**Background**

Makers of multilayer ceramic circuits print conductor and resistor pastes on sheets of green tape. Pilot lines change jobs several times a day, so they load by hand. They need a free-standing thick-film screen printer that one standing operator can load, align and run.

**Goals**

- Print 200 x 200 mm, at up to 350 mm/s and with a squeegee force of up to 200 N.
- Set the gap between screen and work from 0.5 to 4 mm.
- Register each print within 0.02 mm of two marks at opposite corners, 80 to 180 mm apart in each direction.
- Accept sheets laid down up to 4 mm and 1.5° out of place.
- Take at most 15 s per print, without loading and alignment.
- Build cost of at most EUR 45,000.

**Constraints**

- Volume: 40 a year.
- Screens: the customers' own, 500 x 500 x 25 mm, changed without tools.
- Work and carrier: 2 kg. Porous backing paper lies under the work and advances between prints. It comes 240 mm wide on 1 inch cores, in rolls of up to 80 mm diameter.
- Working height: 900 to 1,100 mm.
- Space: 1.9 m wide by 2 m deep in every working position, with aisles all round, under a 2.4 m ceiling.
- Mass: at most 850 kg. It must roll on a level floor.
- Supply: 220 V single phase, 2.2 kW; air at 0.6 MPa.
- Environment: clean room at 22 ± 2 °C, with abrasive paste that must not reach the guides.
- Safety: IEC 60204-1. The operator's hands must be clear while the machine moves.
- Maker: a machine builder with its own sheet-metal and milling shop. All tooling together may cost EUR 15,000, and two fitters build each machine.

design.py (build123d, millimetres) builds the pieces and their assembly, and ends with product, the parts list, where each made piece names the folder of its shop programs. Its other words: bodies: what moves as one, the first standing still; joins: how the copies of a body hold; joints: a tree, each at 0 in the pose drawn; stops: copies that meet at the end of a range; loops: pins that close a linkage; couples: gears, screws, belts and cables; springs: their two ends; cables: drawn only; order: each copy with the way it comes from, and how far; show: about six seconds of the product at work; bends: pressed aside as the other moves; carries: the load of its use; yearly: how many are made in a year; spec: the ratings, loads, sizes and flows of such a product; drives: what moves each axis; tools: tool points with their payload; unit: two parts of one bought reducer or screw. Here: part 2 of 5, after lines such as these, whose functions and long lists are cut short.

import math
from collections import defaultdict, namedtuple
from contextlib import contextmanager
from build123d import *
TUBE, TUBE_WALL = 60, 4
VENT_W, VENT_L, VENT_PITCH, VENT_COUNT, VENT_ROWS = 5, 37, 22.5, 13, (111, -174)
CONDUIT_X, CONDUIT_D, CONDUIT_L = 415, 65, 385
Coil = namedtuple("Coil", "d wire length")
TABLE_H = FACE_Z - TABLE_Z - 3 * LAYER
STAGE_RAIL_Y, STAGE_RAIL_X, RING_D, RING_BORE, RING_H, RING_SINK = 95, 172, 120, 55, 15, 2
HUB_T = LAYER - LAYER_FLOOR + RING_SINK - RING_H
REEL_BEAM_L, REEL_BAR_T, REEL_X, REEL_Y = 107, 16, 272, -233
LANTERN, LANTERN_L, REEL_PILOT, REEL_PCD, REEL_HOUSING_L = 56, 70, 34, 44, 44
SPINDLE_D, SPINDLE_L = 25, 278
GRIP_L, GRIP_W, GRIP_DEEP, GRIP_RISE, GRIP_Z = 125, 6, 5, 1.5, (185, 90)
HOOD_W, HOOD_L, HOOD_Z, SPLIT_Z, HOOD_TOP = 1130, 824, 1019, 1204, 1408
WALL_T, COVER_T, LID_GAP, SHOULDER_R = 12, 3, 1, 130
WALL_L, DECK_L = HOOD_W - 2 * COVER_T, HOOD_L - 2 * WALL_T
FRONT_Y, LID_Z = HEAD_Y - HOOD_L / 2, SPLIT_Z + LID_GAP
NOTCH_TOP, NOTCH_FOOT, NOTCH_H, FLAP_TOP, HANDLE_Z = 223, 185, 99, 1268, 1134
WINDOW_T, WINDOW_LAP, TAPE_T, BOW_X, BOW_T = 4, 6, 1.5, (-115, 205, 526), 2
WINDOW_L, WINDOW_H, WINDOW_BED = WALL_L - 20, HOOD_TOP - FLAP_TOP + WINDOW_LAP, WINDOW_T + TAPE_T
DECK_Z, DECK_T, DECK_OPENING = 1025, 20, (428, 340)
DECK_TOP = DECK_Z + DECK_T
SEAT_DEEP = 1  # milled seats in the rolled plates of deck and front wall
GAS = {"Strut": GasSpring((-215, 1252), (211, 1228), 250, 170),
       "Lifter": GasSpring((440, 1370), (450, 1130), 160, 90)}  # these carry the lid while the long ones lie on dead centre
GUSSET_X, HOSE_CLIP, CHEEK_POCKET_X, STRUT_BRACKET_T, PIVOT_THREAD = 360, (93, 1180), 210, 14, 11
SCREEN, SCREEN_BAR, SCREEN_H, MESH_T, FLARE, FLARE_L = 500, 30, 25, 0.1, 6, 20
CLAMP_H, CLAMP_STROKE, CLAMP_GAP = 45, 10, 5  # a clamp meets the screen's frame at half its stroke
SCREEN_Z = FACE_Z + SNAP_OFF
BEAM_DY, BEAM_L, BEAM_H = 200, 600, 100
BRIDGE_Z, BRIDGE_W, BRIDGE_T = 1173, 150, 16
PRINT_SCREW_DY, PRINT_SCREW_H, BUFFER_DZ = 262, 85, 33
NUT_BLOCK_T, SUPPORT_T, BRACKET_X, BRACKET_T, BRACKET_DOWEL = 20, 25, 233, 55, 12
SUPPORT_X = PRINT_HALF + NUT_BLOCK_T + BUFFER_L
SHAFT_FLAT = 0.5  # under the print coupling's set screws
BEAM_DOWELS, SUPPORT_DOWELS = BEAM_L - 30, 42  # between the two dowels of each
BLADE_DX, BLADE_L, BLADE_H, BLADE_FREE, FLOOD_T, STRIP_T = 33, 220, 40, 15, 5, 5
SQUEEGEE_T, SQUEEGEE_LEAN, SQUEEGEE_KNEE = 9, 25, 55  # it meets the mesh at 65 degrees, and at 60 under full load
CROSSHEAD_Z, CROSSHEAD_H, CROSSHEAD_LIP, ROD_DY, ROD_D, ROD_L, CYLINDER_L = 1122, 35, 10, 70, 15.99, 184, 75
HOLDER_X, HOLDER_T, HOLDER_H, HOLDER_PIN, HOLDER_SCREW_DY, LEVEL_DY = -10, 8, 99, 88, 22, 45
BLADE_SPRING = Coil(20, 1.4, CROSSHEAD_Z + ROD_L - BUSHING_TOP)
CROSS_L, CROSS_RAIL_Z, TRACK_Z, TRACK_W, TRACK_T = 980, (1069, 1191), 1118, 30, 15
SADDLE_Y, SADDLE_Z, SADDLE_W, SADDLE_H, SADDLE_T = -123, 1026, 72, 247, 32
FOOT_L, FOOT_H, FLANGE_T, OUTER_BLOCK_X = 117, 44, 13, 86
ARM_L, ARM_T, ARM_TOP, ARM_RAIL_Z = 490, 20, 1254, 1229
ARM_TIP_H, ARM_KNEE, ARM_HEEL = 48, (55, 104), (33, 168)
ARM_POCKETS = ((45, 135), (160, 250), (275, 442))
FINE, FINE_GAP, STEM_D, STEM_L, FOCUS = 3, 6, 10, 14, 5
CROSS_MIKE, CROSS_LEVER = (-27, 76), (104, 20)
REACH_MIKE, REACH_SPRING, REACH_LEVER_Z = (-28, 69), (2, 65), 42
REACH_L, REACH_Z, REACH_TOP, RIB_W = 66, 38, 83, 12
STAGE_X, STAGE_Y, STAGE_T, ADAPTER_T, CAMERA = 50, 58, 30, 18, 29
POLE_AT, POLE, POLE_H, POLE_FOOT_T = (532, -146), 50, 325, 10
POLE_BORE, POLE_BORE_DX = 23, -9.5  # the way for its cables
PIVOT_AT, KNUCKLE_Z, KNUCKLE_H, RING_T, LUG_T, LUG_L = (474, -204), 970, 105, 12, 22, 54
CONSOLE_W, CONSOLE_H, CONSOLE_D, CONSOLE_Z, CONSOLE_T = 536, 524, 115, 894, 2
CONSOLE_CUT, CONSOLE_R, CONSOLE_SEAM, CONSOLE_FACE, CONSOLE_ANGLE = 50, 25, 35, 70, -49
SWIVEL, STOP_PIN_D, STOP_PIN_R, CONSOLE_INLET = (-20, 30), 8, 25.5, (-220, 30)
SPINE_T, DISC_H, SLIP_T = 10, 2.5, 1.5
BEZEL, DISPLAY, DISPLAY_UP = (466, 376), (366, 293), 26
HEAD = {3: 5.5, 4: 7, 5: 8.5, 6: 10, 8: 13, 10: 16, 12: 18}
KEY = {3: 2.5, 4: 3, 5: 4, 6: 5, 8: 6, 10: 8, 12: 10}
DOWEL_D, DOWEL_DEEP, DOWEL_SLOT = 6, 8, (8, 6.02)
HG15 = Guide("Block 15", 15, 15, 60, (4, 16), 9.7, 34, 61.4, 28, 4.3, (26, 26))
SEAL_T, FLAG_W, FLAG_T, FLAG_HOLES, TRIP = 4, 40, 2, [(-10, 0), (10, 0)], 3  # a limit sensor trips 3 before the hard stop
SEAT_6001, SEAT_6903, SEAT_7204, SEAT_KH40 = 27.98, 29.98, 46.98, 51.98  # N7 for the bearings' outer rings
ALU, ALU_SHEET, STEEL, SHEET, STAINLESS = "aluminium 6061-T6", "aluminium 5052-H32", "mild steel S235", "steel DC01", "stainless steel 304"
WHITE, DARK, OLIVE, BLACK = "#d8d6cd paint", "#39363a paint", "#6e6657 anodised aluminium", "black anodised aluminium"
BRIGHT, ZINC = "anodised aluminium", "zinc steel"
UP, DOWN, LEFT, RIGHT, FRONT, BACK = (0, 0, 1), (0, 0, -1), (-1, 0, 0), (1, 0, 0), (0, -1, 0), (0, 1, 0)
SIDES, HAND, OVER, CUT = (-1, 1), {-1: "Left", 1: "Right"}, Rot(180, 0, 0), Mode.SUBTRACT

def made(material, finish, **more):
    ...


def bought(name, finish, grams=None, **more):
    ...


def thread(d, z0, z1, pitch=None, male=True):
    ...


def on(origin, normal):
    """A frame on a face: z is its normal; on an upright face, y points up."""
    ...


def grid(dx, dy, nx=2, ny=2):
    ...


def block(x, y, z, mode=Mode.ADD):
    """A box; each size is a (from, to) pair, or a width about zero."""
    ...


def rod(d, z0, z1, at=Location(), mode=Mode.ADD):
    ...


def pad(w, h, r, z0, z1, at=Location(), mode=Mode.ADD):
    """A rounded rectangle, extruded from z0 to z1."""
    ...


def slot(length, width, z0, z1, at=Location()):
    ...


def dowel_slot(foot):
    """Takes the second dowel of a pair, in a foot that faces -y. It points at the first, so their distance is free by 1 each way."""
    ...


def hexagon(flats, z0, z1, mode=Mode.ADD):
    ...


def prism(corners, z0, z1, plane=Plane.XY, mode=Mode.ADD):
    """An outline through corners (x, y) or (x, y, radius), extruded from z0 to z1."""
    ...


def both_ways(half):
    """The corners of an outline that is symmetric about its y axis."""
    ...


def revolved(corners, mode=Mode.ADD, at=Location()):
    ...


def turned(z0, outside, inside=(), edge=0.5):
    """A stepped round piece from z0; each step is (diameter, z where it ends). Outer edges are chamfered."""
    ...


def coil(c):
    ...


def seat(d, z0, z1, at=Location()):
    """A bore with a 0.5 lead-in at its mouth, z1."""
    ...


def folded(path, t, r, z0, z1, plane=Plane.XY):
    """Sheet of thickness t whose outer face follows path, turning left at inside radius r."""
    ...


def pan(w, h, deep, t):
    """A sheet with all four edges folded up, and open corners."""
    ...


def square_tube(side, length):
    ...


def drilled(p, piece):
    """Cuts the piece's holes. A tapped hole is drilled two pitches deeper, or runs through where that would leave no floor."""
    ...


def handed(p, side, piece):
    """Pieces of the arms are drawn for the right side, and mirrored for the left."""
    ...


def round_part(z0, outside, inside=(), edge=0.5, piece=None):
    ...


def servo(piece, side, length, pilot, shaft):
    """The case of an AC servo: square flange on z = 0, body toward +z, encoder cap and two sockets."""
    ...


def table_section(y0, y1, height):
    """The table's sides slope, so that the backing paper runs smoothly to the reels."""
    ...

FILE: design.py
@made(ALU, BRIGHT)
def make_turn_hub():
    with BuildPart() as p:  # centres the table on the inner ring, and holds it clear of the outer ring and the tray
        turned(-6, [(RING_BORE - 0.04, 0), (78, HUB_T), (49.96, HUB_T + 3.5)], [(38, HUB_T + 3.5)])
        drilled(p, "Turn hub")
    return p.part


@bought("long push-in elbow M5, hose 4", "black plastic", 8, threads=thread(5, 0, -4))
def make_vacuum_elbow():
    with BuildPart() as p:
        turned(-4, [(5, 0), (10, 45)])
        rod(9, 0, 16, on((0, 0, 40), FRONT))
        rod(2.5, -4, 40, mode=CUT)
        rod(4, -2, 16, on((0, 0, 40), FRONT), CUT)
    return p.part


@made(ALU, OLIVE)
def make_reel_beam():
    with BuildPart() as p:
        table_section(0, REEL_BEAM_L, TABLE_H)
        drilled(p, "Reel beam")
    return p.part


@made(ALU, OLIVE)
def make_reel_bar():
    with BuildPart() as p:
        block(2 * REEL_X - LANTERN, LANTERN_L, REEL_BAR_T)
        drilled(p, "Reel bar")
    return p.part


@made(ALU, OLIVE)
def make_lantern():
    with BuildPart() as p:
        block(LANTERN_L, LANTERN, LANTERN)
        pad(40, 32, 7, -18, LANTERN / 2, mode=CUT)
        for s in SIDES:
            seat(REEL_PILOT, LANTERN_L / 2 - 4, LANTERN_L / 2, on((0, 0, 0), (s, 0, 0)))
        rod(26, -LANTERN_L / 2, LANTERN_L / 2, on((0, 0, 0), RIGHT), CUT)
        drilled(p, "Lantern")
    return p.part


@made(ALU, OLIVE)
def make_reel_housing():
    with BuildPart() as p:  # a 6903 bearing at each end
        turned(-3, [(REEL_PILOT - 0.04, 0), (55, 22), (62, REEL_HOUSING_L)], [(SEAT_6903, 4), (26.5, REEL_HOUSING_L - 7), (SEAT_6903, REEL_HOUSING_L)])
        drilled(p, "Reel housing")
    return p.part


# Filled to 0.5 MPa through its valve, the shaft's bladder presses each lug into the reel's core with 150 N:
# at a friction of 0.3 the four hold 2.3 N m, and 180 N endwise.
AIR_SHAFT = "lug-type air expanding shaft 25 x 278 for 1 inch cores, expands to 28, journal 17, with collar 32 x 20 and filling valve"
GRIPS = [Rot(0, 0, 90 * k) * on((SPINDLE_D / 2, 0, GRIP_Z[k % 2]), RIGHT) * Rot(0, 0, 90) for k in range(4)]


@bought(AIR_SHAFT, "stainless steel", 890, threads=thread(6, SPINDLE_L, SPINDLE_L - 10, male=False))
def make_reel_spindle():
    with BuildPart() as p:
        turned(-76, [(12, -48), (17.012, 0), (20, 2), (32, 22), (SPINDLE_D, SPINDLE_L)])  # the core is pushed up to the collar, which centres the paper on the porous plate
        for at in GRIPS:
            slot(GRIP_L + 0.06, GRIP_W + 0.06, -GRIP_DEEP, 0, at)
        rod(6, SPINDLE_L - 10, SPINDLE_L, mode=CUT)
        for at in GRIPS[::2]:  # sockets of the screws that hold its end plug
            rod(4, -2, 0, Pos(0, 0, SPINDLE_L - GRIP_Z[0] - 12) * at, CUT)
    return p.part


@bought(AIR_SHAFT, "blackened steel", 25)
def make_spindle_lug():
    with BuildPart() as p:
        with BuildSketch(Plane.XY.offset(GRIP_RISE)):
            SlotOverall(GRIP_L, GRIP_W)
        extrude(amount=-GRIP_DEEP)
        chamfer(p.edges().group_by(Axis.Z)[-1], 0.5)
        for x in (-56, -44, 44, 56):  # sockets of its screws
            rod(3.5, 0, GRIP_RISE, Pos(x, 0), CUT)
    return p.part


@bought(AIR_SHAFT, "brass", 8, threads=thread(6, 0, -8))
def make_spindle_nipple():
    with BuildPart() as p:
        turned(-8, [(6, 0), (8, 14)])
        hexagon(12, 0, 6)
        rod(5, 9, 14, mode=CUT)
        rod(2, 9, 13)  # the pin that lets the air out
    return p.part


REEL_MOTOR = "flat DC gear motor 24 V 6 W, 0.6 N m, 30 rpm"


@bought(REEL_MOTOR, OLIVE, 380)
def make_reel_motor():
    with BuildPart() as p:
        turned(-3, [(REEL_PILOT - 0.04, 0), (55, 24), (64, 56)], edge=1)
        rod(8.06, -3, 20, mode=CUT)
        drilled(p, "Reel motor")
    return p.part


@bought(REEL_MOTOR, "steel", 20)
def make_reel_rotor():
    return round_part(-32, [(8, 20)])


@bought("beam coupling 25 x 30, bores 8 and 12", "aluminium", 30)
def make_reel_coupling():
    return round_part(0, [(25, 10), (22, 12), (25, 18), (22, 20), (25, 30)], [(12, 15), (8, 30)], piece="Reel coupling")


# ---------------------------------------------------------------- head

@made(ALU, OLIVE)
def make_deck():
    with BuildPart() as p:
        block(WALL_L, DECK_L, (0, DECK_T))
        pad(*DECK_OPENING, 15, 0, DECK_T, mode=CUT)
        pad(220, DECK_OPENING[1], 15, 8, DECK_T, Pos(-410, 0), CUT)  # a pocket saves weight; its floor keeps hands out
        for s in SIDES:  # the seats of rail beams and print drive are milled in one set-up
            pad(BEAM_L + 16, 28, 8, DECK_T - SEAT_DEEP, DECK_T, Pos(0, s * BEAM_DY), CUT)
        pad(BEAM_L, 74, 8, DECK_T - SEAT_DEEP, DECK_T, Pos(0, PRINT_SCREW_DY), CUT)
        rod(CONDUIT_D - 4, 0, DECK_T, Pos(CONDUIT_X, 0), CUT)
        drilled(p, "Deck")
    return p.part


def hood_wall(piece, grooves=(), pockets=()):
    with BuildPart() as p:
        block(WALL_L, (0, SPLIT_Z - HOOD_Z), (-WALL_T, 0))
        for z, width in grooves:  # rails and track lie on their grooves' lower flanks, which keeps them parallel
            slot(CROSS_L + width + 2, width + 0.2, -SEAT_DEEP, 0, Pos(0, z + 0.1 - HOOD_Z))
        for x in pockets:
            pad(330, 125, 30, -WALL_T, -4.5, Pos(x, 105), CUT)
        drilled(p, piece)
    return p.part


@made(ALU, OLIVE)
def make_front_wall():
    return hood_wall("Front wall", [(TRACK_Z, TRACK_W), *((z, HG15.rail_w) for z in CROSS_RAIL_Z)])


@made(ALU, OLIVE)
def make_rear_wall():
    return hood_wall("Rear wall", pockets=(0, 350))


@made(ALU, OLIVE)
def make_gusset():
    top = SPLIT_Z - DECK_TOP - 2
    with BuildPart() as p:  # braces the wall that carries the arms
        prism([(0, 0), (110, 0), (110, 22, 5), (22, top, 5), (0, top)], -WALL_T / 2, WALL_T / 2)
        drilled(p, "Gusset")
    return p.part


@made(ALU_SHEET, OLIVE)
def make_notched_panel():
    top = SPLIT_Z - HOOD_Z
    with BuildPart() as p:
        prism(both_ways([(HOOD_L / 2, 0), (HOOD_L / 2, top), (NOTCH_TOP, top, 12), (NOTCH_FOOT, top - NOTCH_H, 20)]), 0, COVER_T)
        drilled(p, "Notched panel")
    return p.part


@made(ALU_SHEET, OLIVE)
def make_hinge_panel():
    with BuildPart() as p:
        block(HOOD_L, (0, SPLIT_Z - HOOD_Z), (0, COVER_T))
        drilled(p, "Hinge panel")
    return p.part


def cheek(piece, side):
    """A side of the lid; the window lies in a rebate of its inner face."""
    x, top, sill = WALL_L / 2, HOOD_TOP - LID_Z, FLAP_TOP - WINDOW_LAP - LID_Z
    with BuildPart() as p:
        prism([(-x, 0), (x, 0), (x, top, COVER_T + 1), (-x, top, SHOULDER_R)], WINDOW_LAP - WALL_T, 0)
        prism([(-x, 0), (x, 0), (x, top - WINDOW_BED), (WINDOW_BED - x, top - WINDOW_BED, SHOULDER_R - WINDOW_BED), (WINDOW_BED - x, sill - 3.5, 3.5), (-x, sill - 3.5)], -WALL_T, 0)
        for s in SIDES:
            pad(380, 85, 30, -WALL_T, -4, Pos(s * CHEEK_POCKET_X, 118), CUT)
        if side > 0:
            mirror(p.part, Plane.YZ, mode=Mode.REPLACE)
        drilled(p, piece)
    return p.part


@made(ALU, OLIVE)
def make_front_cheek():
    return cheek("Front cheek", -1)


@made(ALU, OLIVE)
def make_rear_cheek():
    return cheek("Rear cheek", 1)


@made(ALU_SHEET, OLIVE)
def make_flap():
    with BuildPart() as p:
        prism(both_ways([(NOTCH_FOOT - LID_GAP, -NOTCH_H, 19), (NOTCH_TOP - LID_GAP, 0, 13), (HOOD_L / 2, 0), (HOOD_L / 2, FLAP_TOP - LID_Z)]), 0, COVER_T)
        drilled(p, "Flap")
    return p.part


@made("acrylic", "dark grey clear")
def make_window():
    half = DECK_L / 2 + WINDOW_LAP - 0.5
    with BuildPart() as p:
        folded([(WINDOW_L, WINDOW_H), (0, WINDOW_H), (0, 0)], WINDOW_T, SHOULDER_R - WINDOW_T, -half, half, Plane.XZ)
    return p.part


@made(ALU_SHEET, OLIVE)
def make_roof_bow():
    with BuildPart() as p:
        pan(44, DECK_L, 20, BOW_T)  # ties the cheeks and carries the window
        drilled(p, "Roof bow")
    return p.part


@bought("double-sided acrylic foam tape 5 x 1.5", "black rubber", 7, material="foam")
def make_ledge_tape():
    top = WINDOW_H - WINDOW_T
    with BuildPart() as p:  # it takes up the 0.55 by which each end of the window grows in 20 K
        folded([(WINDOW_L, top), (WINDOW_T, top), (WINDOW_T, 0)], TAPE_T, SHOULDER_R - WINDOW_BED, -2.5, 2.5, Plane.XZ)
    return p.part


@bought("double-sided acrylic foam tape 19 x 1.5", "black rubber", 18, material="foam")
def make_bow_tape():
    with BuildPart() as p:
        block(19, DECK_L - 20, (0, TAPE_T))
    return p.part


@made(ALU_SHEET, OLIVE)
def make_lid_back():
    top = HOOD_TOP + COVER_T - LID_Z
    with BuildPart() as p:
        folded([(0, 0), (0, top), (-80, top)], COVER_T, COVER_T + 1, -HOOD_L / 2, HOOD_L / 2, Plane.XZ)
        drilled(p, "Lid back")
    return p.part


@bought("inductive safety switch for the lid, 24 V, two channels", "#e6cf2e plastic", 40)
def make_lid_switch():
    with BuildPart() as p:
        pad(26, 60, 3, 0, 13, Pos(0, -5))
        block(26, (-3, 25), (0, 2), CUT)
        drilled(p, "Lid switch")
    return p.part


@bought("bridge handle 105, tapped M5", "#d9d9d6 paint", 55)
def make_lid_handle():
    with BuildPart() as p:
        prism(both_ways([(40, 22, 3), (40, 0), (52.5, 0), (52.5, 30, 5)]), -10, 10, Plane.XZ)
        for x in ((-52.5, -50.5), (50.5, 52.5)):
            block(x, 13, (6, 24), CUT)
        drilled(p, "Lid handle")
    return p.part


HINGE = "butt hinge 60 x 60, tapped M5"


@bought(HINGE, "black paint", 60)
def make_hinge_leaf():
    with BuildPart() as p:
        block((-7, 0), (-32, -8), 60)
        for z in (-30, 15):
            rod(13, z, z + 15)
            block((-6, 0), (-10, 0), (z, z + 15))
        rod(6, -15, 15)
        drilled(p, "Hinge leaf")
    return p.part


@bought(HINGE, "black paint", 50)
def make_hinge_knuckle():
    with BuildPart() as p:
        block((-7, 0), (8, 32), 60)
        block((-6, 0), (0, 10), 29.8)
        rod(13, -14.9, 14.9)
        rod(6.06, -15, 15, mode=CUT)
        drilled(p, "Hinge knuckle")
    return p.part


@made(ALU, OLIVE)
def make_strut_bracket():
    with BuildPart() as p:
        block(40, (-60, 12), (0, STRUT_BRACKET_T))
        block(40, (-26, 12), (0, 1.5), CUT)  # clears the cheek
        drilled(p, "Strut bracket")
    return p.part


# Shut, the lid's weight gives 110 N m, and the lifters 88 at 1.4 times their rating; open, all four springs give 78 against 63.
STRUT, LIFTER = "gas spring 60 N with friction stop, 8/18, eyes 8", "gas spring 250 N, 8/18, eyes 8"


def gas_tube(g):
    with BuildPart() as p:
        turned(-4.9, [(16, 4.9)], [(8.06, 4.9)])
        for d, x0, x1, mode in ((8, 6, 26, Mode.ADD), (18, 26, g.tube, Mode.ADD), (8.06, 30, g.tube, CUT)):
            rod(d, x0, x1, on((0, 0, 0), RIGHT), mode)
    return p.part


def gas_rod(g):
    with BuildPart() as p:
        turned(-4.9, [(16, 4.9)], [(8.06, 4.9)])
        rod(8, 6, math.dist(g.lid, g.head) - 35, on((0, 0, 0), LEFT))
    return p.part


@bought(STRUT, "black paint", 190)
def make_strut_tube():
    return gas_tube(GAS["Strut"])


@bought(STRUT, "chrome", 130)
def make_strut_rod():
    return gas_rod(GAS["Strut"])


@bought(LIFTER, "black paint", 120)
def make_lifter_tube():
    return gas_tube(GAS["Lifter"])


@bought(LIFTER, "chrome", 75)
def make_lifter_rod():
    return gas_rod(GAS["Lifter"])


@bought("shoulder screw ISO 7379 8 x 10, M6", "steel", 10, threads=thread(6, 0, -PIVOT_THREAD))
def make_strut_pivot():
    with BuildPart() as p:
        turned(-PIVOT_THREAD, [(6, 0), (8, 10), (13, 15.5)], edge=0.4)
        hexagon(4, 12, 15.5, CUT)
    return p.part


@made(ALU, OLIVE)
def make_screen_rail():
    end, top = SCREEN / 2 + 12, DECK_Z - SCREEN_Z
    with BuildPart() as p:  # at its ends the ledge falls and the wall flares, to lead the screen in
        prism(both_ways([(end + FLARE_L, -8), (end + FLARE_L, -FLARE), (end, 0), (end - 8, 0, 7), (end - 8, top)]), -22, 25, Plane.YZ)
        half = [(-22, end), (2.5 + FLARE, end), (0.5, end - 8 - FLARE_L)]
        prism(half + [(x, -y) for x, y in reversed(half)], 0, top, mode=CUT)
        drilled(p, "Screen rail")
    return p.part


SCREEN_UNIT = "printing screen 500 x 500 x 25, stainless mesh 325 with emulsion"


@bought(SCREEN_UNIT, "aluminium", 1100)
def make_screen_frame():
    with BuildPart() as p:
        pad(SCREEN, SCREEN, 5, 0, SCREEN_H)
        block(SCREEN - 2 * SCREEN_BAR, SCREEN - 2 * SCREEN_BAR, (0, SCREEN_H), CUT)
    return p.part


@bought(SCREEN_UNIT, "#5fa9b3 plastic", 40, flexible=True)
def make_screen_mesh():
    with BuildPart() as p:
        block(SCREEN - 2 * SCREEN_BAR, SCREEN - 2 * SCREEN_BAR, (0, MESH_T))
    return p.part


SCREEN_CLAMP = "single-acting compact air cylinder, bore 32, stroke 10"


@bought(SCREEN_CLAMP, "aluminium", 190)
def make_screen_clamp():
    with BuildPart() as p:
        pad(45, 45, 4, 0, CLAMP_H)
        rod(16.06, 0, CLAMP_H - 15, mode=CUT)
        drilled(p, "Screen clamp")
    return p.part


@bought(SCREEN_CLAMP, "chrome", 90)
def make_clamp_plunger():
    return round_part(SCREEN_Z + SCREEN_H - DECK_TOP, [(16, CLAMP_H - 15 - CLAMP_GAP)])


# ---------------------------------------------------------------- print carriage

@made(ALU, OLIVE)
def make_rail_beam():
    with BuildPart() as p:
        block(BEAM_L, (-SEAT_DEEP, BEAM_H + 3), 20)
        block(BEAM_L, (BEAM_H, BEAM_H + 3), (-HG15.rail_w / 2, 10), CUT)  # the rail's seat and datum shoulder
        for at in grid(180, 0, 3, 1):
            pad(130, 44, 15, -10, 10, Pos(at[0], BEAM_H / 2 - 2), CUT)
        dowel_slot((BEAM_DOWELS / 2, -SEAT_DEEP, 0))
        drilled(p, "Rail beam")
    return p.part


@made(ALU, OLIVE)
def make_screw_support():
    with BuildPart() as p:
        block(56, (-PRINT_SCREW_H - SEAT_DEEP, 42), (0, SUPPORT_T))
        seat(SEAT_6001, SUPPORT_T - 16, SUPPORT_T)
        rod(24, 0, SUPPORT_T, mode=CUT)
        dowel_slot((SUPPORT_DOWELS / 2, -PRINT_SCREW_H - SEAT_DEEP, SUPPORT_T / 2))
        drilled(p, "Screw support")
    return p.part


@made(STEEL, ZINC)
def make_support_cap():
    with BuildPart() as p:
        pad(44, 44, 5, 0, 3)
        rod(24, 0, 3, mode=CUT)
        drilled(p, "Support cap")
    return p.part


@made(ALU, OLIVE)
def make_motor_bracket():
    with BuildPart() as p:
        block(66, (-PRINT_SCREW_H - SEAT_DEEP, 33), (0, BRACKET_T))  # it encloses the coupling
        seat(50, 0, BRACKET_T)  # pilot of the 60 servo flange
        dowel_slot((SUPPORT_DOWELS / 2, -PRINT_SCREW_H - SEAT_DEEP, BRACKET_DOWEL))
        drilled(p, "Motor bracket")
    return p.part


@made(ALU, OLIVE)
def make_nut_block():
    with BuildPart() as p:
        block(56, (-28, BRIDGE_Z - DECK_TOP - PRINT_SCREW_H), 2 * NUT_BLOCK_T)
        seat(28, -NUT_BLOCK_T, NUT_BLOCK_T)  # pilot of the SFU1610 nut
        drilled(p, "Nut block")
    return p.part


PRINT_SCREW = "ball screw SFU1610 x 478, ends machined"


@bought(PRINT_SCREW, "steel", 680, threads=thread(12, SUPPORT_X + 25, SUPPORT_X + 37, 1))
def make_print_screw():
    with BuildPart() as p:  # its far journal is g6, and slides in the 6001 as the screw warms
        turned(-SUPPORT_X - 25, [(11.99, -SUPPORT_X - 9), (16, SUPPORT_X + 9), (12, SUPPORT_X + 37), (10, SUPPORT_X + 53)])
        block(10, (5 - SHAFT_FLAT, 5), (SUPPORT_X + 40, SUPPORT_X + 53), CUT)
    return p.part


@bought(PRINT_SCREW, "steel", 230)
def make_print_nut():
    return round_part(-47, [(27.97, 0), (48, 10)], [(16.06, 10)], piece="Print nut")


@bought("bearing lock nut M12 x 1", "blackened steel", 12, threads=thread(12, 0, 10, 1, False))
def make_print_lock_nut():
    return round_part(0, [(17, 4), (22, 10)], [(12, 10)])


@bought("disc coupling 32 x 35, bores 10 and 14", "aluminium", 55)
def make_print_coupling():
    return round_part(0, [(32, 13), (26, 22), (32, 35)], [(10, 17), (14, 35)], piece="Print coupling")


PRINT_MOTOR = "AC servo motor 220 V 400 W 1.27 N m with D-cut shaft and 17-bit absolute encoder"


@bought(PRINT_MOTOR, "black paint", 1200)
def make_print_motor():
    return servo("Print motor", 60, 120, 50, 14)


@bought(PRINT_MOTOR, "steel", 85)
def make_print_rotor():
    with BuildPart() as p:
        turned(-30, [(14, 40)])
        block(14, (7 - SHAFT_FLAT, 7), (-30, -10), CUT)
    return p.part


@made(ALU, OLIVE)
def make_bridge():
    with BuildPart() as p:
        x, y = BRIDGE_W / 2, BEAM_DY + 22
        prism(both_ways([(x, -y, 5), (x, y, 5), (22, y + 15, 10), (22, PRINT_SCREW_DY + 28, 5)]), 0, BRIDGE_T)
        for dx in (-BLADE_DX, BLADE_DX):
            rod(14, 0, BRIDGE_T, Pos(dx, 0), CUT)
            for dy in (-ROD_DY, ROD_DY):
                seat(28, 0, BRIDGE_T, Pos(dx, dy))  # LMF16L bushings
        drilled(p, "Bridge")
    return p.part


@made(SHEET, ZINC)
def make_print_flag():
    with BuildPart() as p:
        pad(FLAG_W, 72, 3, 0, FLAG_T, Pos(0, -28))
        drilled(p, "Print flag")
    return p.part


@bought("flanged linear ball bushing LMF16LUU", "steel", 190)
def make_rod_bushing():
    return round_part(-64, [(27.98, 0), (48, 6)], [(16, 6)], piece="Rod bushing")


@made("hardened shaft steel", "chrome")
def make_guide_rod():
    with BuildPart() as p:
        turned(0, [(ROD_D, ROD_L)])  # g6, for the ball bushings
        drilled(p, "Guide rod")
    return p.part


CYLINDER = "low-friction compact air cylinder, bore 25, stroke 40, with throttles and reed switches"


@bought(CYLINDER, "aluminium", 240)
def make_blade_cylinder():
    with BuildPart() as p:
        with BuildSketch():
            RectangleRounded(40, 40, 4)
            with PolarLocations(20, 4), GridLocations(0, 9, 1, 2):
                Rectangle(6, 4, mode=CUT)
            Circle(6.03, mode=CUT)
        extrude(amount=CYLINDER_L)
        rod(20, CYLINDER_L - 10, CYLINDER_L)
        drilled(p, "Blade cylinder")
    return p.part


@bought(CYLINDER, "chrome", 130)
def make_piston_rod():
    return round_part(CROSSHEAD_Z - BRIDGE_Z - BRIDGE_T, [(12, CYLINDER_L - 10)], piece="Piston rod")


@made(ALU, OLIVE)
def make_crosshead():
    with BuildPart() as p:
        block((-20, 10), 2 * ROD_DY + 24, (-CROSSHEAD_H, 0))
        block((-20, HOLDER_X), 2 * ROD_DY + 24, (-CROSSHEAD_H, -CROSSHEAD_LIP), CUT)  # the holder hangs under this lip
        drilled(p, "Crosshead")
    return p.part


@made(ALU, OLIVE)
def make_depth_plate():
    with BuildPart() as p:
        block(40, 2 * ROD_DY + 30, (0, 10))
        drilled(p, "Depth plate")
    return p.part


@bought("knurled thumb screw DIN 653 M8 x 30", "stainless steel", 40, threads=thread(8, 0, 30))
def make_depth_screw():
    return round_part(0, [(8, 30), (30, 36)])


@bought("knurled thumb screw DIN 653 M5 x 20", "stainless steel", 12, threads=thread(5, 0, 20))
def make_level_screw():
    return round_part(0, [(5, 20), (20, 24)])


@bought("knurled thumb screw DIN 464 M6 x 20", "stainless steel", 28, threads=thread(6, 0, -20))
def make_holder_screw():
    return round_part(-20, [(6, 0), (12, 10), (24, 15)])


@made("spring steel", "steel")
def make_blade_spring():
    return coil(BLADE_SPRING)  # two raise a blade when the air is let off


# Each blade's frame: the origin is on its working edge, y runs up the blade, and z through it toward its holder.
FLOOD_EDGE = on((HOLDER_X + FLOOD_T, 0, 0), LEFT)
LEANING = Rot(0, -SQUEEGEE_LEAN, 0) * on((0, 0, 0), RIGHT)
SQUEEGEE_EDGE = Pos(HOLDER_X - HOLDER_T - (LEANING * Pos(0, SQUEEGEE_KNEE, SQUEEGEE_T)).position.X, 0) * LEANING


def holder_outline(foot, x0, x1, mode=Mode.ADD):
    prism(both_ways([(BLADE_L / 2, foot), (BLADE_L / 2, HOLDER_H - 20), (LEVEL_DY + 10, HOLDER_H)]), x0, x1, Plane.YZ, mode)


@made(ALU_SHEET, BRIGHT)
def make_flood_holder():
    with BuildPart() as p:
        holder_outline(BLADE_FREE, HOLDER_X - HOLDER_T, HOLDER_X)
        drilled(p, "Flood holder")
    return p.part


@made(ALU_SHEET, BRIGHT)
def make_squeegee_holder():
    toe, bend = ((SQUEEGEE_EDGE * Pos(0, y, SQUEEGEE_T)).position for y in (BLADE_FREE - 3, SQUEEGEE_KNEE))
    with BuildPart() as p:  # its bent leg backs the squeegee
        folded([(bend.X, HOLDER_H), (bend.X, bend.Z), (toe.X, toe.Z)], HOLDER_T, 1.5 * HOLDER_T, -BLADE_L / 2, BLADE_L / 2, Plane.XZ)
        holder_outline(0, -BLADE_DX, BLADE_DX, Mode.INTERSECT)
        drilled(p, "Squeegee holder")
    return p.part


@made(ALU, BRIGHT)
def make_blade_strip():
    with BuildPart() as p:
        block(BLADE_L, (BLADE_FREE, BLADE_H), (-STRIP_T, 0))
        drilled(p, "Blade strip")
    return p.part


@made("TPU", "#2f9c62 plastic")
def make_squeegee():
    with BuildPart() as p:
        block(BLADE_L, (0, BLADE_H), (0, SQUEEGEE_T))  # it prints with a square edge
        drilled(p, "Squeegee")
    return p.part


@made(STAINLESS, "stainless steel")
def make_flood_blade():
    with BuildPart() as p:  # bevelled at 45 degrees to a land of 0.5
        prism([(0, 0), (0, -0.5), (FLOOD_T - 0.5, -FLOOD_T), (BLADE_H, -FLOOD_T), (BLADE_H, 0)], -BLADE_L / 2, BLADE_L / 2, Plane.YZ)
        drilled(p, "Flood blade")
    return p.part


# ---------------------------------------------------------------- camera arms

@made(ALU, BRIGHT)
def make_cross_track():
    with BuildPart() as p:
        block(CROSS_L, TRACK_W, (0, TRACK_T))
        block(CROSS_L, 14, (TRACK_T - 4, TRACK_T), CUT)
        drilled(p, "Cross track")
    return p.part


@made(ALU, OLIVE)
def make_end_stop():
    with BuildPart() as p:
        block(20, 140, (0, 20))
        drilled(p, "End stop")
    return p.part


def saddle(side):
    x = SADDLE_W / 2
    with BuildPart() as p:
        for step, thick in ((FOOT_H, SADDLE_T), (FOOT_H + 19, 11.5)):
            prism([(-x, 0), (FOOT_L, 0), (FOOT_L, step), (x, step, 6), (x, SADDLE_H), (-x, SADDLE_H)], 0, thick, Plane.XZ)
        block((-x, FOOT_L), (-SADDLE_T - FLANGE_T, 0), (0, FOOT_H))
        handed(p, side, "saddle")
    return p.part


@made(ALU, OLIVE)
def make_left_saddle():
    return saddle(-1)


@made(ALU, OLIVE)
def make_right_saddle():
    return saddle(1)


CLAMP_X, CLAMP_TOP = SADDLE_W / 2 + FINE_GAP, 115
TRACK_RELIEF = 0.5  # a cross clamp hangs on its micrometer, and only its jaws touch the track

def cross_clamp(side):
    track, face = TRACK_Z - SADDLE_Z, FRONT_Y + SEAT_DEEP - SADDLE_Y
    with BuildPart() as p:
        block((CLAMP_X, FOOT_L), (-43, face - SEAT_DEEP - 1), (FOOT_H + 3, CLAMP_TOP))
        block(2 * FOOT_L, (-16, face), (0, track - TRACK_W / 2 - 9), CUT)  # clears the saddle and its ball block
        block(2 * FOOT_L, (face - TRACK_T - TRACK_RELIEF, face), (track - TRACK_W / 2 - 0.03, track + TRACK_W / 2 + 0.1), CUT)  # the lever draws the lower jaw on
        pad(2 * FOOT_L, 32, 6, -43, CROSS_MIKE[0] + 8.5, on((CLAMP_X + STEM_L + FOOT_L, 0, CROSS_MIKE[1]), BACK), CUT)
        handed(p, side, "cross clamp")
    return p.part


@made(ALU, OLIVE)
def make_left_cross_clamp():
    return cross_clamp(-1)


@made(ALU, OLIVE)
def make_right_cross_clamp():
    return cross_clamp(1)


@made(ALU, OLIVE)
def make_arm_flange():
    with BuildPart() as p:
        block(SADDLE_W, (FOOT_H, SADDLE_H), (0, FLANGE_T))
        drilled(p, "Arm flange")
    return p.part


def arm(side):
    def lower_edge(y):
        return -ARM_KNEE[1] + (y - ARM_KNEE[0]) * (ARM_KNEE[1] - ARM_TIP_H) / (ARM_L - ARM_KNEE[0])
    with BuildPart() as p:
        prism([(0, 0), (-ARM_L, 0), (-ARM_L, -ARM_TIP_H, 14), (-ARM_KNEE[0], -ARM_KNEE[1], 12), (-ARM_HEEL[0], -ARM_HEEL[1]), (0, -ARM_HEEL[1])], -ARM_T / 2, ARM_T / 2, Plane.YZ)
        for a, b in ARM_POCKETS:
            prism([(-a, -12, 7), (-b, -12, 7), (-b, lower_edge(b) + 19, 7), (-a, lower_edge(a) + 19, 7)], ARM_T / 2 - 5, ARM_T / 2, Plane.YZ, CUT)
        handed(p, side, "arm")
    return p.part


@made(ALU, OLIVE)
def make_left_arm():
    return arm(-1)


@made(ALU, OLIVE)
def make_right_arm():
    return arm(1)


@made(ALU, BRIGHT)
def make_arm_track():
    with BuildPart() as p:
        block(ARM_T, ARM_L, (0, 12))
        block(RIB_W, ARM_L, (0, 20))
        drilled(p, "Arm track")
    return p.part


def camera_plate(side):
    with BuildPart() as p:
        block((-STAGE_X, -ARM_T / 2 - HG15.height), (-REACH_L / 2, 90), (-32, REACH_Z))
        handed(p, side, "camera plate")
    return p.part


@made(ALU, OLIVE)
def make_left_camera_plate():
    return camera_plate(-1)


@made(ALU, OLIVE)
def make_right_camera_plate():
    return camera_plate(1)


RIB_TOP, HEAD_FACE = ARM_TOP + 20 - ARM_RAIL_Z, REACH_L / 2 + FINE_GAP
SPRING_Y, BACKLASH_SPRING = HEAD_FACE + 19, Coil(8.4, 1, 22)


def spring_block(side):
    with BuildPart() as p:
        block((-STAGE_X, 14), (HEAD_FACE, HEAD_FACE + REACH_L), (REACH_Z, REACH_TOP))
        block(RIB_W + 2, 4 * REACH_L, (0, RIB_TOP + 1), CUT)
        pad(34, 22, 4.5, -8, 14, on((0, SPRING_Y + 17, REACH_SPRING[1]), RIGHT), CUT)
        handed(p, side, "spring block")
    return p.part


@made(ALU, OLIVE)
def make_left_spring_block():
    return spring_block(-1)


@made(ALU, OLIVE)
def make_right_spring_block():
    return spring_block(1)


def reach_clamp(side):
    with BuildPart() as p:
        block((1 - STAGE_X, 14), REACH_L, (REACH_Z + 0.5, REACH_TOP))
        block(RIB_W + 0.06, REACH_L, (0, RIB_TOP + 0.05), CUT)
        handed(p, side, "reach clamp")
    return p.part


@made(ALU, OLIVE)
def make_left_reach_clamp():
    return reach_clamp(-1)


@made(ALU, OLIVE)
def make_right_reach_clamp():
    return reach_clamp(1)


@made("stainless steel 304", "stainless steel")
def make_backlash_spring():
    return coil(BACKLASH_SPRING)


def clamp_lever(d, stud):
    with BuildPart() as p:
        turned(0, [(d, stud), (10, stud + 8), (13, stud + 22)])
        prism([(0, stud + 12), (46, stud + 24, 2), (45, stud + 30, 2), (0, stud + 21)], -4, 4, Plane.XZ)
    return p.part


@bought("adjustable clamping lever, screw M5 x 12", "black plastic", 30, threads=thread(5, 0, 12))
def make_cross_lever():
    return clamp_lever(5, 12)


@bought("adjustable clamping lever, screw M4 x 10", "black plastic", 28, threads=thread(4, 0, 10))
def make_reach_lever():
    return clamp_lever(4, 10)


MICROMETER = "micrometer head 0-6.5, pitch 0.5, non-rotating spindle with M4 tip"


@bought(MICROMETER, "#cfd0d2 paint", 80)
def make_micrometer():
    with BuildPart() as p:
        turned(-STEM_L, [(STEM_D - 0.02, 0), (13, 30), (16, 78), (12, 90)])
        rod(6.56, -STEM_L, 20 + FINE, mode=CUT)
    return p.part


@bought(MICROMETER, "steel", 12, threads=thread(4, -STEM_L - FINE_GAP, -STEM_L - FINE_GAP - 6))
def make_micrometer_spindle():
    return round_part(-STEM_L - FINE_GAP - 6, [(4, -STEM_L - FINE_GAP), (6.5, 20)], edge=0.3)


FOCUS_STAGE = "crossed roller stage 50 with micrometer, travel 10"
DOVETAIL = [(10, 15), (14, 9)]


@bought(FOCUS_STAGE, "#cfd0d2 paint", 170)
def make_focus_base():
    with BuildPart() as p:
        block(50, 62, (0, 15))
        prism(both_ways([(x + 0.04, z) for x, z in DOVETAIL]), -31, 31, Plane.XZ, CUT)
        block(24, (31, 39), (0, STAGE_T + 2))
        for d, y0, y1, mode in ((13, 39, 65, Mode.ADD), (16, 65, 116, Mode.ADD), (6.56, 31, 55 + FOCUS, CUT)):
            rod(d, y0, y1, on((0, 0, 23), BACK), mode)
        drilled(p, "Focus base")
    return p.part


@bought(FOCUS_STAGE, OLIVE, 80)
def make_focus_slide():
    with BuildPart() as p:
        block(50, 36, (15.04, STAGE_T))
        prism(both_ways([(x, z + 0.04) for x, z in DOVETAIL]), -18, 18, Plane.XZ)
        rod(6.5, 18, 55, on((0, 0, 23), BACK))
        drilled(p, "Focus slide")
    return p.part


@made(ALU, OLIVE)
def make_camera_adapter():
    with BuildPart() as p:
        block(50, 36, (0, ADAPTER_T))
        drilled(p, "Camera adapter")
    return p.part


@bought("GigE camera 5 MP, PoE 3 W, C-mount", "black paint", 70, threads=thread(25.4, -21, -16, 0.794, False))
def make_camera():
    with BuildPart() as p:
        pad(CAMERA, CAMERA, 2, -21, 21)
        block(16, 14, (21, 33))
        rod(25.4, -21, -16, mode=CUT)
        drilled(p, "Camera")
    return p.part


@bought("telecentric lens 0.5 x, C-mount, with coaxial light", "black paint", 260, threads=thread(25.4, 0, 4, 0.794))
def make_lens():
    with BuildPart() as p:
        revolved([(0, -150), (19, -150), (19, -154), (22, -154), (22, -96), (13, -64), (13, -12), (15, -12), (15, 0), (12.7, 0), (12.7, 4), (0, 4)])
        rod(8, 0, 19, on((0, 0, -36), FRONT))
    return p.part


# ---------------------------------------------------------------- console

@made(STEEL, "nickel")
def make_pole():
    with BuildPart() as p:
        square_tube(POLE, POLE_H)
    return p.part


@made(STEEL, "nickel")
def make_pole_foot():
    with BuildPart() as p:
        pad(70, 130, 6, 0, POLE_FOOT_T)
        rod(POLE_BORE, 0, POLE_FOOT_T, Pos(POLE_BORE_DX, 0), CUT)
        drilled(p, "Pole foot")
    return p.part


@made(STEEL, "nickel")
def make_pole_web():
    reach = math.dist(POLE_AT, PIVOT_AT)
    with BuildPart() as p:
        with BuildSketch():
            Rectangle(reach, 30, align=(Align.MIN, Align.CENTER))
            Circle(POLE / 2, mode=CUT)
            with Locations((reach, 0)):
                RectangleRounded(POLE, POLE, 2 * TUBE_WALL, rotation=45, mode=CUT)
        extrude(amount=POLE_FOOT_T)
    return p.part


@made(STEEL, "nickel")
def make_knuckle():
    journal = RING_T + LUG_T
    with BuildPart() as p:
        turned(-journal, [(19.94, 0), (POLE, KNUCKLE_H), (19.94, KNUCKLE_H + journal + 2 * SLIP_T + DISC_H)])
        drilled(p, "Knuckle")
    return p.part


@made(STEEL, "nickel")
def make_thrust_ring():
    with BuildPart() as p:
        turned(0, [(66, RING_T)], [(20.1, RING_T)], 1)
        drilled(p, "Thrust ring")
    return p.part


@made(ALU, "#9a948a anodised aluminium")
def make_console_lug():
    with BuildPart() as p:
        with BuildSketch():
            Circle(33)
            Rectangle(LUG_L, 66, align=(Align.MIN, Align.CENTER))
        extrude(amount=-LUG_T)
        seat(20, -LUG_T, 0)
        with BuildSketch():  # the stop pin runs in this groove
            SlotArc(CenterArc((0, 0), STOP_PIN_R, 180 - (SWIVEL[1] - SWIVEL[0]) / 2, SWIVEL[1] - SWIVEL[0], mode=Mode.PRIVATE), STOP_PIN_D + 0.2)
        extrude(amount=-9, mode=CUT)
        drilled(p, "Console lug")
    return p.part


def console_outline():
    x, y, r = CONSOLE_W / 2, CONSOLE_H / 2, 2 * CONSOLE_T
    prism(both_ways([(x, -y, CONSOLE_R), (x, y - CONSOLE_CUT, r), (x - CONSOLE_CUT, y, r)]), -CONSOLE_T, 0)


@made(SHEET, WHITE)
def make_console_face():
    with BuildPart() as p:
        console_outline()
        pad(BEZEL[0] - 38, BEZEL[1] - 38, 3, -CONSOLE_T, 0, Pos(0, DISPLAY_UP), CUT)
        drilled(p, "Console face")
    return p.part


@made(SHEET, WHITE)
def make_console_shell():
    x, y = CONSOLE_W / 2, CONSOLE_H / 2
    with BuildPart() as p:
        folded(both_ways([(x, CONSOLE_SEAM - y), (x, y - CONSOLE_CUT), (x - CONSOLE_CUT, y)]), CONSOLE_T, CONSOLE_T, CONSOLE_T - CONSOLE_D, -CONSOLE_T)
        drilled(p, "Console shell")
    return p.part


@made(SHEET, WHITE)
def make_console_bottom():
    x, y = CONSOLE_W / 2, CONSOLE_H / 2
    with BuildPart() as p:
        folded([(-x, CONSOLE_SEAM - y), (-x, -y), (x, -y), (x, CONSOLE_SEAM - y)], CONSOLE_T, CONSOLE_R - CONSOLE_T, CONSOLE_T - CONSOLE_D, -CONSOLE_T)
    return p.part


@made(STEEL, WHITE)
def make_console_spine():
    with BuildPart() as p:  # backs the wall where the lugs are screwed on
        block((CONSOLE_T, CONSOLE_D - CONSOLE_T - 1), (CONSOLE_SEAM - CONSOLE_H / 2, 0), (0, SPINE_T))
        drilled(p, "Console spine")
    return p.part


@made(STEEL, WHITE)
def make_console_tab():
    with BuildPart() as p:
        block((-28, 0), 40, (0, 4))
        drilled(p, "Console tab")
    return p.part


@made(SHEET, WHITE)
def make_console_back():
    with BuildPart() as p:
        console_outline()
        with BuildSketch():  # vents
            with GridLocations(VENT_PITCH, 360, VENT_COUNT, 2):
                SlotOverall(VENT_L, VENT_W, rotation=90)
        extrude(amount=-CONSOLE_T, mode=CUT)
        drilled(p, "Console back")
    return p.part


PANEL_PC = "touch panel computer 19 inch, 24 V 45 W, two PoE ports"


@bought(PANEL_PC, "#26272e paint", 4800)
def make_panel_computer():
    with BuildPart() as p:
        pad(*BEZEL, 4, 0, 8)
        pad(BEZEL[0] - 40, BEZEL[1] - 40, 3, -55, 0)
        block(*DISPLAY, (6, 8), CUT)
        drilled(p, "Panel computer")
    return p.part


@bought(PANEL_PC, "#555d70 plastic", 450)
def make_display():
    with BuildPart() as p:
        block(*DISPLAY, (6, 7.5))
    return p.part


def push_button():
    return round_part(-45, [(20, -14), (22, 0), (30, 8), (24, 13)], edge=0.8)


BUTTON_THREAD = thread(22, 0, -14, 1)


@bought("push button 22, green, start, 24 V", "#1f9a55 plastic", 35, threads=BUTTON_THREAD)
def make_green_button():
    return push_button()


@bought("push button 22, amber, reset, 24 V", "#c9741c plastic", 35, threads=BUTTON_THREAD)
def make_amber_button():
    return push_button()


@bought("push button 22, red, stop, 24 V", "#d23c44 plastic", 35, threads=BUTTON_THREAD)
def make_red_button():
    return push_button()


STOP_BUTTON = "emergency stop switch 22 with guard, two NC contacts"


@bought(STOP_BUTTON, "#c4303a plastic", 60, threads=BUTTON_THREAD)
def make_stop_button():
    return round_part(-45, [(20, -14), (22, 3), (50, 10), (28, 20), (42, 34)], edge=2)


@bought(STOP_BUTTON, "#e6cf2e plastic", 25)
def make_stop_guard():
    with BuildPart() as p:
        pad(68, 86, 28, 0, 32)
        pad(58, 72, 24, 3, 32, mode=CUT)
        block(80, 36, (12, 32), CUT)
        rod(22, 0, 3, mode=CUT)
    return p.part


@bought("ring nut M22 x 1 for panel switches", "black plastic", 4, threads=thread(22, 0, 7, 1, False))
def make_button_nut():
    return round_part(0, [(29, 7)], [(22, 7)])


TOWER, TIER = "three-colour signal tower 56, 24 V 3 W", 46


@bought(TOWER, "white plastic", 220)
def make_tower():
    return round_part(0, [(70, 9), (56, 82), (30, 82 + 3 * TIER), (56, 90 + 3 * TIER)], edge=1.5, piece="Tower")


def tower_lens():
    return round_part(0, [(56, TIER)], [(30, TIER)], 1.5)


@bought(TOWER, "#58c45c plastic", 40)
def make_green_light():
    return tower_lens()


@bought(TOWER, "#f2b816 plastic", 40)
def make_amber_light():
    return tower_lens()


@bought(TOWER, "#e23b3b plastic", 40)
def make_red_light():
    return tower_lens()


@bought("metal start button 28, 24 V, stem M16 x 1.5", "stainless steel", 60, threads=thread(16, 0, -20, 1.5))
def make_start_button():
    return round_part(-20, [(16, 0), (28, 22), (20, 24)])


# ---------------------------------------------------------------- electrics and air

def flanged_unit(piece, w, h, deep):
    """A device with a mounting ear at each end and a row of plug-in terminals on its face."""
    with BuildPart() as p:
        block(w, h, (0, 4))
        block(w, h - 28, (0, deep - 8))
        block(12, h - 44, (0, deep))
        drilled(p, piece)
    return p.part


def rail_unit(w, h, deep):
    """A device that clips on a 35 rail (EN 60715), with a terminal step at top and bottom."""
    with BuildPart() as p:
        block(w, h, (2, deep - 18))
        block(w, 45, (2, deep))
        block(w, 35, (6.5, 7.5), CUT)
        block(w, 34, (0, 6.5), CUT)
    return p.part


UNITS = {"Servo drive": (50, 180, 150), "Stepper driver": (28, 118, 78), "Mains filter": (60, 120, 50), "Valve block": (70, 130, 60), "Air unit": (50, 150, 130),
         "Dump valve": (50, 100, 110), "Squeegee regulator": (50, 90, 85), "Vacuum valve": (50, 130, 60), "Brake relay": (45, 60, 30)}
RAIL_UNITS = {"Breaker": (36, 85, 76), "Contactor": (45, 80, 88), "Safety relay": (23, 100, 115), "Power supply": (63, 125, 115), "Controller": (140, 100, 85), "Terminal strip": (90, 60, 50),
              "Switched strip": (45, 60, 50), "Output module": (30, 100, 85), "Two hand relay": (23, 100, 115)}


@bought("AC servo drive 220 V 750 W, 15 A peak, with dynamic brake, safe torque off and safe stops SS1 and SS2", "#3b3f45 plastic", 1100)
def make_servo_drive():
    return flanged_unit("Servo drive", *UNITS["Servo drive"])


@bought("stepper driver 24 V 2 A", "black plastic", 200)
def make_stepper_driver():
    return flanged_unit("Stepper driver", *UNITS["Stepper driver"])


@bought("solid-state relay 24 V DC 5 A with varistor, input 24 V 10 mA", "black plastic", 80)
def make_brake_relay():
    return flanged_unit("Brake relay", *UNITS["Brake relay"])  # it switches the coils of both lift brakes


@bought("mains filter 250 V 16 A", "aluminium", 400)
def make_mains_filter():
    return flanged_unit("Mains filter", *UNITS["Mains filter"])


@bought("solenoid valve block, four valves 24 V 1 W, with regulator and check valve", "#b9bcc0 plastic", 520)
def make_valve_block():
    return flanged_unit("Valve block", *UNITS["Valve block"])


@bought("direct-acting solenoid valve 3/2 for vacuum, 24 V 4 W, on sub-base with vacuum switch", "#b9bcc0 plastic", 350)
def make_vacuum_valve():
    return flanged_unit("Vacuum valve", *UNITS["Vacuum valve"])


@bought("air filter and regulator with 24 V pressure switch", "#b9bcc0 plastic", 600)
def make_air_unit():
    return flanged_unit("Air unit", *UNITS["Air unit"])


@bought("safety exhaust valve 3/2, 24 V 3 W, normally closed, two channels, monitored, with soft start", "#b9bcc0 plastic", 650)
def make_dump_valve():
    return flanged_unit("Dump valve", *UNITS["Dump valve"])


@bought("electro-pneumatic regulator 0.005 to 0.9 MPa, 24 V 3 W, set by 0 to 10 V, with reverse flow", "#b9bcc0 plastic", 250)
def make_squeegee_regulator():
    return flanged_unit("Squeegee regulator", *UNITS["Squeegee regulator"])


@bought("circuit breaker C16, two-pole, 230 V", "white plastic", 220)
def make_breaker():
    return rail_unit(*RAIL_UNITS["Breaker"])


@bought("contactor 18 A, four poles and mirror contact, coil 24 V", "#55595f plastic", 350)
def make_contactor():
    return rail_unit(*RAIL_UNITS["Contactor"])


@bought("safety relay 24 V, two channels, monitored reset, instant and delayed contacts", "#e6cf2e plastic", 180)
def make_safety_relay():
    return rail_unit(*RAIL_UNITS["Safety relay"])


@bought("two-hand safety relay 24 V, ISO 13851 type III C", "#e6cf2e plastic", 180)
def make_two_hand_relay():
    return rail_unit(*RAIL_UNITS["Two hand relay"])


@bought("output module 24 V with separate load supply, 8 valve outputs and 2 DC motor bridges", "#3b3f45 plastic", 130)
def make_output_module():
    return rail_unit(*RAIL_UNITS["Output module"])


@bought("terminal strip with partition and 2 A and 4 A fuse terminals", "#d9731a plastic", 100)
def make_switched_strip():
    return rail_unit(*RAIL_UNITS["Switched strip"])


@bought("power supply 230 V to 24 V 240 W", "aluminium", 1000)
def make_power_supply():
    return rail_unit(*RAIL_UNITS["Power supply"])


@bought("motion controller 24 V, 8 axes, 32 inputs, 24 outputs, analogue output 0 to 10 V", "#3b3f45 plastic", 550)
def make_controller():
    return rail_unit(*RAIL_UNITS["Controller"])


@bought("terminal strip with earth terminals and 2 A and 4 A fuse terminals", "#8d9096 plastic", 200)
def make_terminal_strip():
    return rail_unit(*RAIL_UNITS["Terminal strip"])


@bought("mounting rail EN 60715 35 x 7.5 x 600", ZINC, 190)
def make_mounting_rail():
    with BuildPart() as p:
        prism(both_ways([(13.5, 0), (13.5, 6.5), (17.5, 6.5), (17.5, 7.5), (12.5, 7.5), (12.5, 1)]), -300, 300, Plane.YZ)
        drilled(p, "Mounting rail")
    return p.part


@bought("oil-free vacuum pump 220 V 120 W on rubber mounts, with filter", "#8d9096 paint", 3600)
def make_vacuum_pump():
    with BuildPart() as p:
        pad(130, 150, 8, 0, 4)
        block(60, 110, (0, 30))
        rod(96, -90, 90, on((0, 0, 66), FRONT))
        pad(76, 60, 10, 66, 150, Pos(0, 55))
        drilled(p, "Vacuum pump")
    return p.part


@bought("fan 120 x 25, 24 V 3 W", "black plastic", 160)
def make_fan():
    with BuildPart() as p:
        with BuildSketch():
            RectangleRounded(120, 120, 6)
            Circle(57, mode=CUT)
            Circle(22)
            with PolarLocations(39, 7):
                Rectangle(40, 4)
        extrude(amount=25)
        drilled(p, "Fan")
    return p.part


@bought("main switch 25 A 230 V, lockable, hole 22", "#c4303a plastic", 140, threads=BUTTON_THREAD)
def make_main_switch():
    with BuildPart() as p:
        turned(-50, [(20, -14), (22, 0), (48, 16)])
        pad(64, 64, 5, 0, 5)
        pad(12, 48, 3, 16, 32)
    return p.part


@bought("GLAND M16", "black plastic")
def make_gland():
    with BuildPart() as p:
        turned(-8, [(16, 0), (15.2, 5.5), (21.2, 25)])
        hexagon(19, 0, 3.5)
        rod(10, -8, 25, mode=CUT)
    return p.part


@bought("push-in bulkhead union 8, M16 x 1.5", "nickel", 30, threads=thread(16, 0, -22, 1.5))
def make_air_inlet():
    with BuildPart() as p:
        turned(-22, [(16, 0), (14, 12)])
        hexagon(19, 0, 6)
        rod(8, -22, 12, mode=CUT)
    return p.part


def bush(d, length=8):
    return round_part(-length, [(d + 0.04, 0), (d + 4, 2)], [(d - 2.4, 2)], 0.3)


@bought("barbed nylon cable bush for hole 19", "black plastic", 1)
def make_bush_19():
    return bush(19)


@bought("barbed nylon cable bush for hole 22, 85 long", "black plastic", 8)
def make_bush_22():
    return bush(22, 85)  # lines the frame's rail, the top plate and the pole's foot


@bought("barbed nylon cable bush for hole 36", "black plastic", 2)
def make_bush_36():
    return bush(36)


@bought("barbed nylon cable bush for hole 61", "black plastic", 4)
def make_bush_61():
    return bush(61)


@bought("ribbed tube insert 50 x 50 with cable hole", "#8d8a84 plastic", 15)
def make_pole_cap():
    inside = POLE - 2 * TUBE_WALL + 0.04
    with BuildPart() as p:
        pad(POLE, POLE, 2 * TUBE_WALL, 0, 4)
        pad(inside, inside, TUBE_WALL, -12, 0)
        rod(inside - 2, -12, 4, mode=CUT)
    return p.part


@bought("earth ring terminal M4, 2.5 mm2, with toothed washer", "brass", 2)
def make_earth_lug():
    with BuildPart() as p:
        rod(9, 0, 1.5)
        block((0, 16), 5, (0, 1.5))
        rod(5.5, 7, 18, on((0, 0, 3), RIGHT))
        drilled(p, "Earth lug")
    return p.part


BOARD, BOARD_T, BOARD_HOLES, PLUG_H = (130, 60), 1.6, (120, 50), 6
BOARD_PLUGS = {"controller": (10, 18), "valves": (34, -18), "left limit": (-45, -18), "right limit": (-28, -18), "squeegee": (-11, -18), "flood": (6, -18)}


@made("FR4", "green plastic")
def make_junction_board():
    with BuildPart() as p:
        block(*BOARD, (0, BOARD_T))
        drilled(p, "Junction board")
    return p.part


@bought("nylon spacer 3.4 x 6 x 8", "white plastic", 0.2)
def make_board_spacer():
    return round_part(0, [(6, 8)], [(3.4, 8)], 0)


# ---------------------------------------------------------------- standard parts

def inner_ring(bore, outside, width):
    return round_part(0, [(bore + 0.32 * (outside - bore), width)], [(bore, width)], 0)


def outer_ring(bore, outside, width):
    race, seal = outside - 0.32 * (outside - bore), bore + 0.32 * (outside - bore) + 0.06
    return round_part(0, [(outside, width)], [(race, 0.3), (seal, width - 0.3), (race, width)], 0)


# Each ball screw's thrust goes into a matched pair, back to back, which its lock nut preloads.
BEARING_7204 = "angular contact ball bearing 7204 B, 20 x 47 x 14, sealed, ground for pairing with preload"
BEARING_7001 = "angular contact ball bearing 7001 A, 12 x 28 x 8, sealed, ground for pairing with preload"


@bought(BEARING_7204, "steel", 40)
def make_inner_ring_7204():
    return inner_ring(20, 47, 14)


@bought(BEARING_7204, "steel", 70)
def make_outer_ring_7204():
    return outer_ring(20, 47, 14)


@bought(BEARING_7001, "steel", 8)
def make_inner_ring_7001():
    return inner_ring(12, 28, 8)


@bought(BEARING_7001, "steel", 14)
def make_outer_ring_7001():
    return outer_ring(12, 28, 8)


@bought("BEARING 6001", "steel")
def make_inner_ring_6001():
    return inner_ring(12, 28, 8)


@bought("BEARING 6001", "steel")
def make_outer_ring_6001():
    return outer_ring(12, 28, 8)


@bought("BEARING 6903", "steel")
def make_inner_ring_6903():
    return inner_ring(17, 30, 7)


@bought("BEARING 6903", "steel")
def make_outer_ring_6903():
    return outer_ring(17, 30, 7)


def thin_nut(d, flats, height):
    with BuildPart() as p:
        hexagon(flats, 0, height)
        rise = 0.062 * flats
        revolved([(d / 2, 0), (flats / 2, 0), (0.58 * flats, rise), (0.58 * flats, height - rise), (flats / 2, height), (d / 2, height)], Mode.INTERSECT)
    return p.part


@bought("ISO4035 M24", "blackened steel")
def make_post_nut():
    return thin_nut(24, 36, 12)


@bought("ISO4035 M20", ZINC)
def make_foot_nut():
    return thin_nut(20, 30, 10)


@bought("ISO4035 M16x1.5", ZINC)
def make_gland_nut():
    return thin_nut(16, 24, 8)


@bought("ISO4035 M8", ZINC)
def make_depth_nut():
    return thin_nut(8, 13, 4)


@bought("FOOT 10x1", "black rubber")
def make_lid_pad():
    return round_part(-LID_GAP, [(10, 0)], edge=0)


@bought("CLINCH M6", ZINC)
def make_clinch_nut():
    return round_part(-0.9, [(8.7, 0), (11, 4)], [(6, 4)], 0)


@bought("CLINCH M4", ZINC)
def make_earth_nut():
    return round_part(-0.9, [(5.4, 0), (7.9, 2)], [(4, 2)], 0)


@bought("ISO2338 6x12", "steel")
def make_dowel():
    return round_part(0, [(DOWEL_D, 2 * DOWEL_D)], edge=0.6)


@bought("PTFE-faced steel thrust washer 20 x 42 x 1.5, friction 0.12", "bronze", 12)
def make_thrust_washer():
    return round_part(0, [(42, SLIP_T)], [(20.2, SLIP_T)], 0)


@bought("disc spring DIN 2093 A 40, free height 3.15, 6300 N as fitted", "blackened steel", 16)
def make_disc_spring():
    with BuildPart() as p:
        revolved([(10.2, DISC_H - 2.25), (19, 0), (20, 0), (20, 2.25), (11.2, DISC_H), (10.2, DISC_H)])
    return p.part


@bought("washer DIN 6340 10.5 x 28 x 4", "blackened steel", 16)
def make_end_washer():
    return round_part(0, [(28, 4)], [(10.5, 4)])


@bought("hardened oversize dowel pin 8.03 x 20", "steel", 8)
def make_stop_pin():
    return round_part(0, [(STOP_PIN_D + 0.03, 20)])


@bought("captive panel screw M6 x 12, smooth high head with hexagon socket", "stainless steel", 15, threads=thread(6, 0, -12))
def make_door_screw():
    with BuildPart() as p:  # tightened with a key: the cabinet does not open without a tool
        turned(-12, [(6, 0), (12, 10), (16, 22)], edge=1)
        hexagon(KEY[6], 18, 22, CUT)
    return p.part


def make_screw(kind, d, length):
    with BuildPart() as p:
        turned(-length, [(d, 0)] + [(HEAD[d], d)] * (kind == "ISO4762"), edge=0.1 * d)
        if kind == "ISO4762":
            hexagon(KEY[d], 0.45 * d, d, CUT)
        elif kind == "ISO7380":
            with BuildSketch(Plane.XZ):
                with BuildLine():
                    rim = Polyline((0.4 * d, 0.55 * d), (0, 0.55 * d), (0, -d / 4), (d / 2, -d / 4), (d / 2, 0), (0.95 * d, 0), (0.95 * d, 0.08 * d))
                    RadiusArc(rim @ 1, rim @ 0, -1.2 * d)
                make_face()
            revolve(axis=Axis.Z)
            hexagon(0.62 * d, 0.2 * d, d, CUT)
        else:
            hexagon(d / 2, -0.39 * length, 0, CUT)
    return p.part


# ---------------------------------------------------------------- fitting: places, joins and holes, in the order of assembly

PLACE, COPIES, BODIES, SCREWS = {}, defaultdict(list), defaultdict(list), {}
JOINS, ORDER, STAND = [], [], Rot(0, 0, 90)
now = {"body": "frame", "steps": ORDER}


def body(name):
    """What is fitted next belongs to this body."""
    now["body"] = name


def standing(v):
    """The machine is laid out with its front toward -Y, and stands with its front toward +X."""
    return list((STAND * Pos(Vector(v))).position)


def step(what, way, travel):
    """way is a direction, or a list of moves from its place outward."""
    return {"put": [what], **({"path": [standing(move) for move in way]} if isinstance(way, list) else {"from": standing(way), "travel": travel})}


def put(piece, place, way=None, travel=100, same_step=False, **joins):
    """Fits a copy, which comes from way (its own z, if none is given), and joins it: weld=, press=, glue=, clamp=."""
    copy = f"{piece}-{len(COPIES[piece]) + 1}"
    PLACE[copy] = place
    COPIES[piece].append(place)
    BODIES[now["body"]].append(copy)
    JOINS.extend([copy, other, how] for how, others in joins.items() for other in ([others] if isinstance(others, str) else others))
    if same_step:
        now["steps"][-1]["put"].append(copy)
    else:
        now["steps"].append(step(copy, way or Plane(place).z_dir, travel))
    return copy


@contextmanager
def group(name, way, travel=100):
    """What is fitted inside is built on the bench, and then comes in from way."""
    outer, now["steps"] = now["steps"], []
    yield
    outer += [{"group": name, "steps": now["steps"]}, step("@" + name, way, travel)]
    now["steps"] = outer
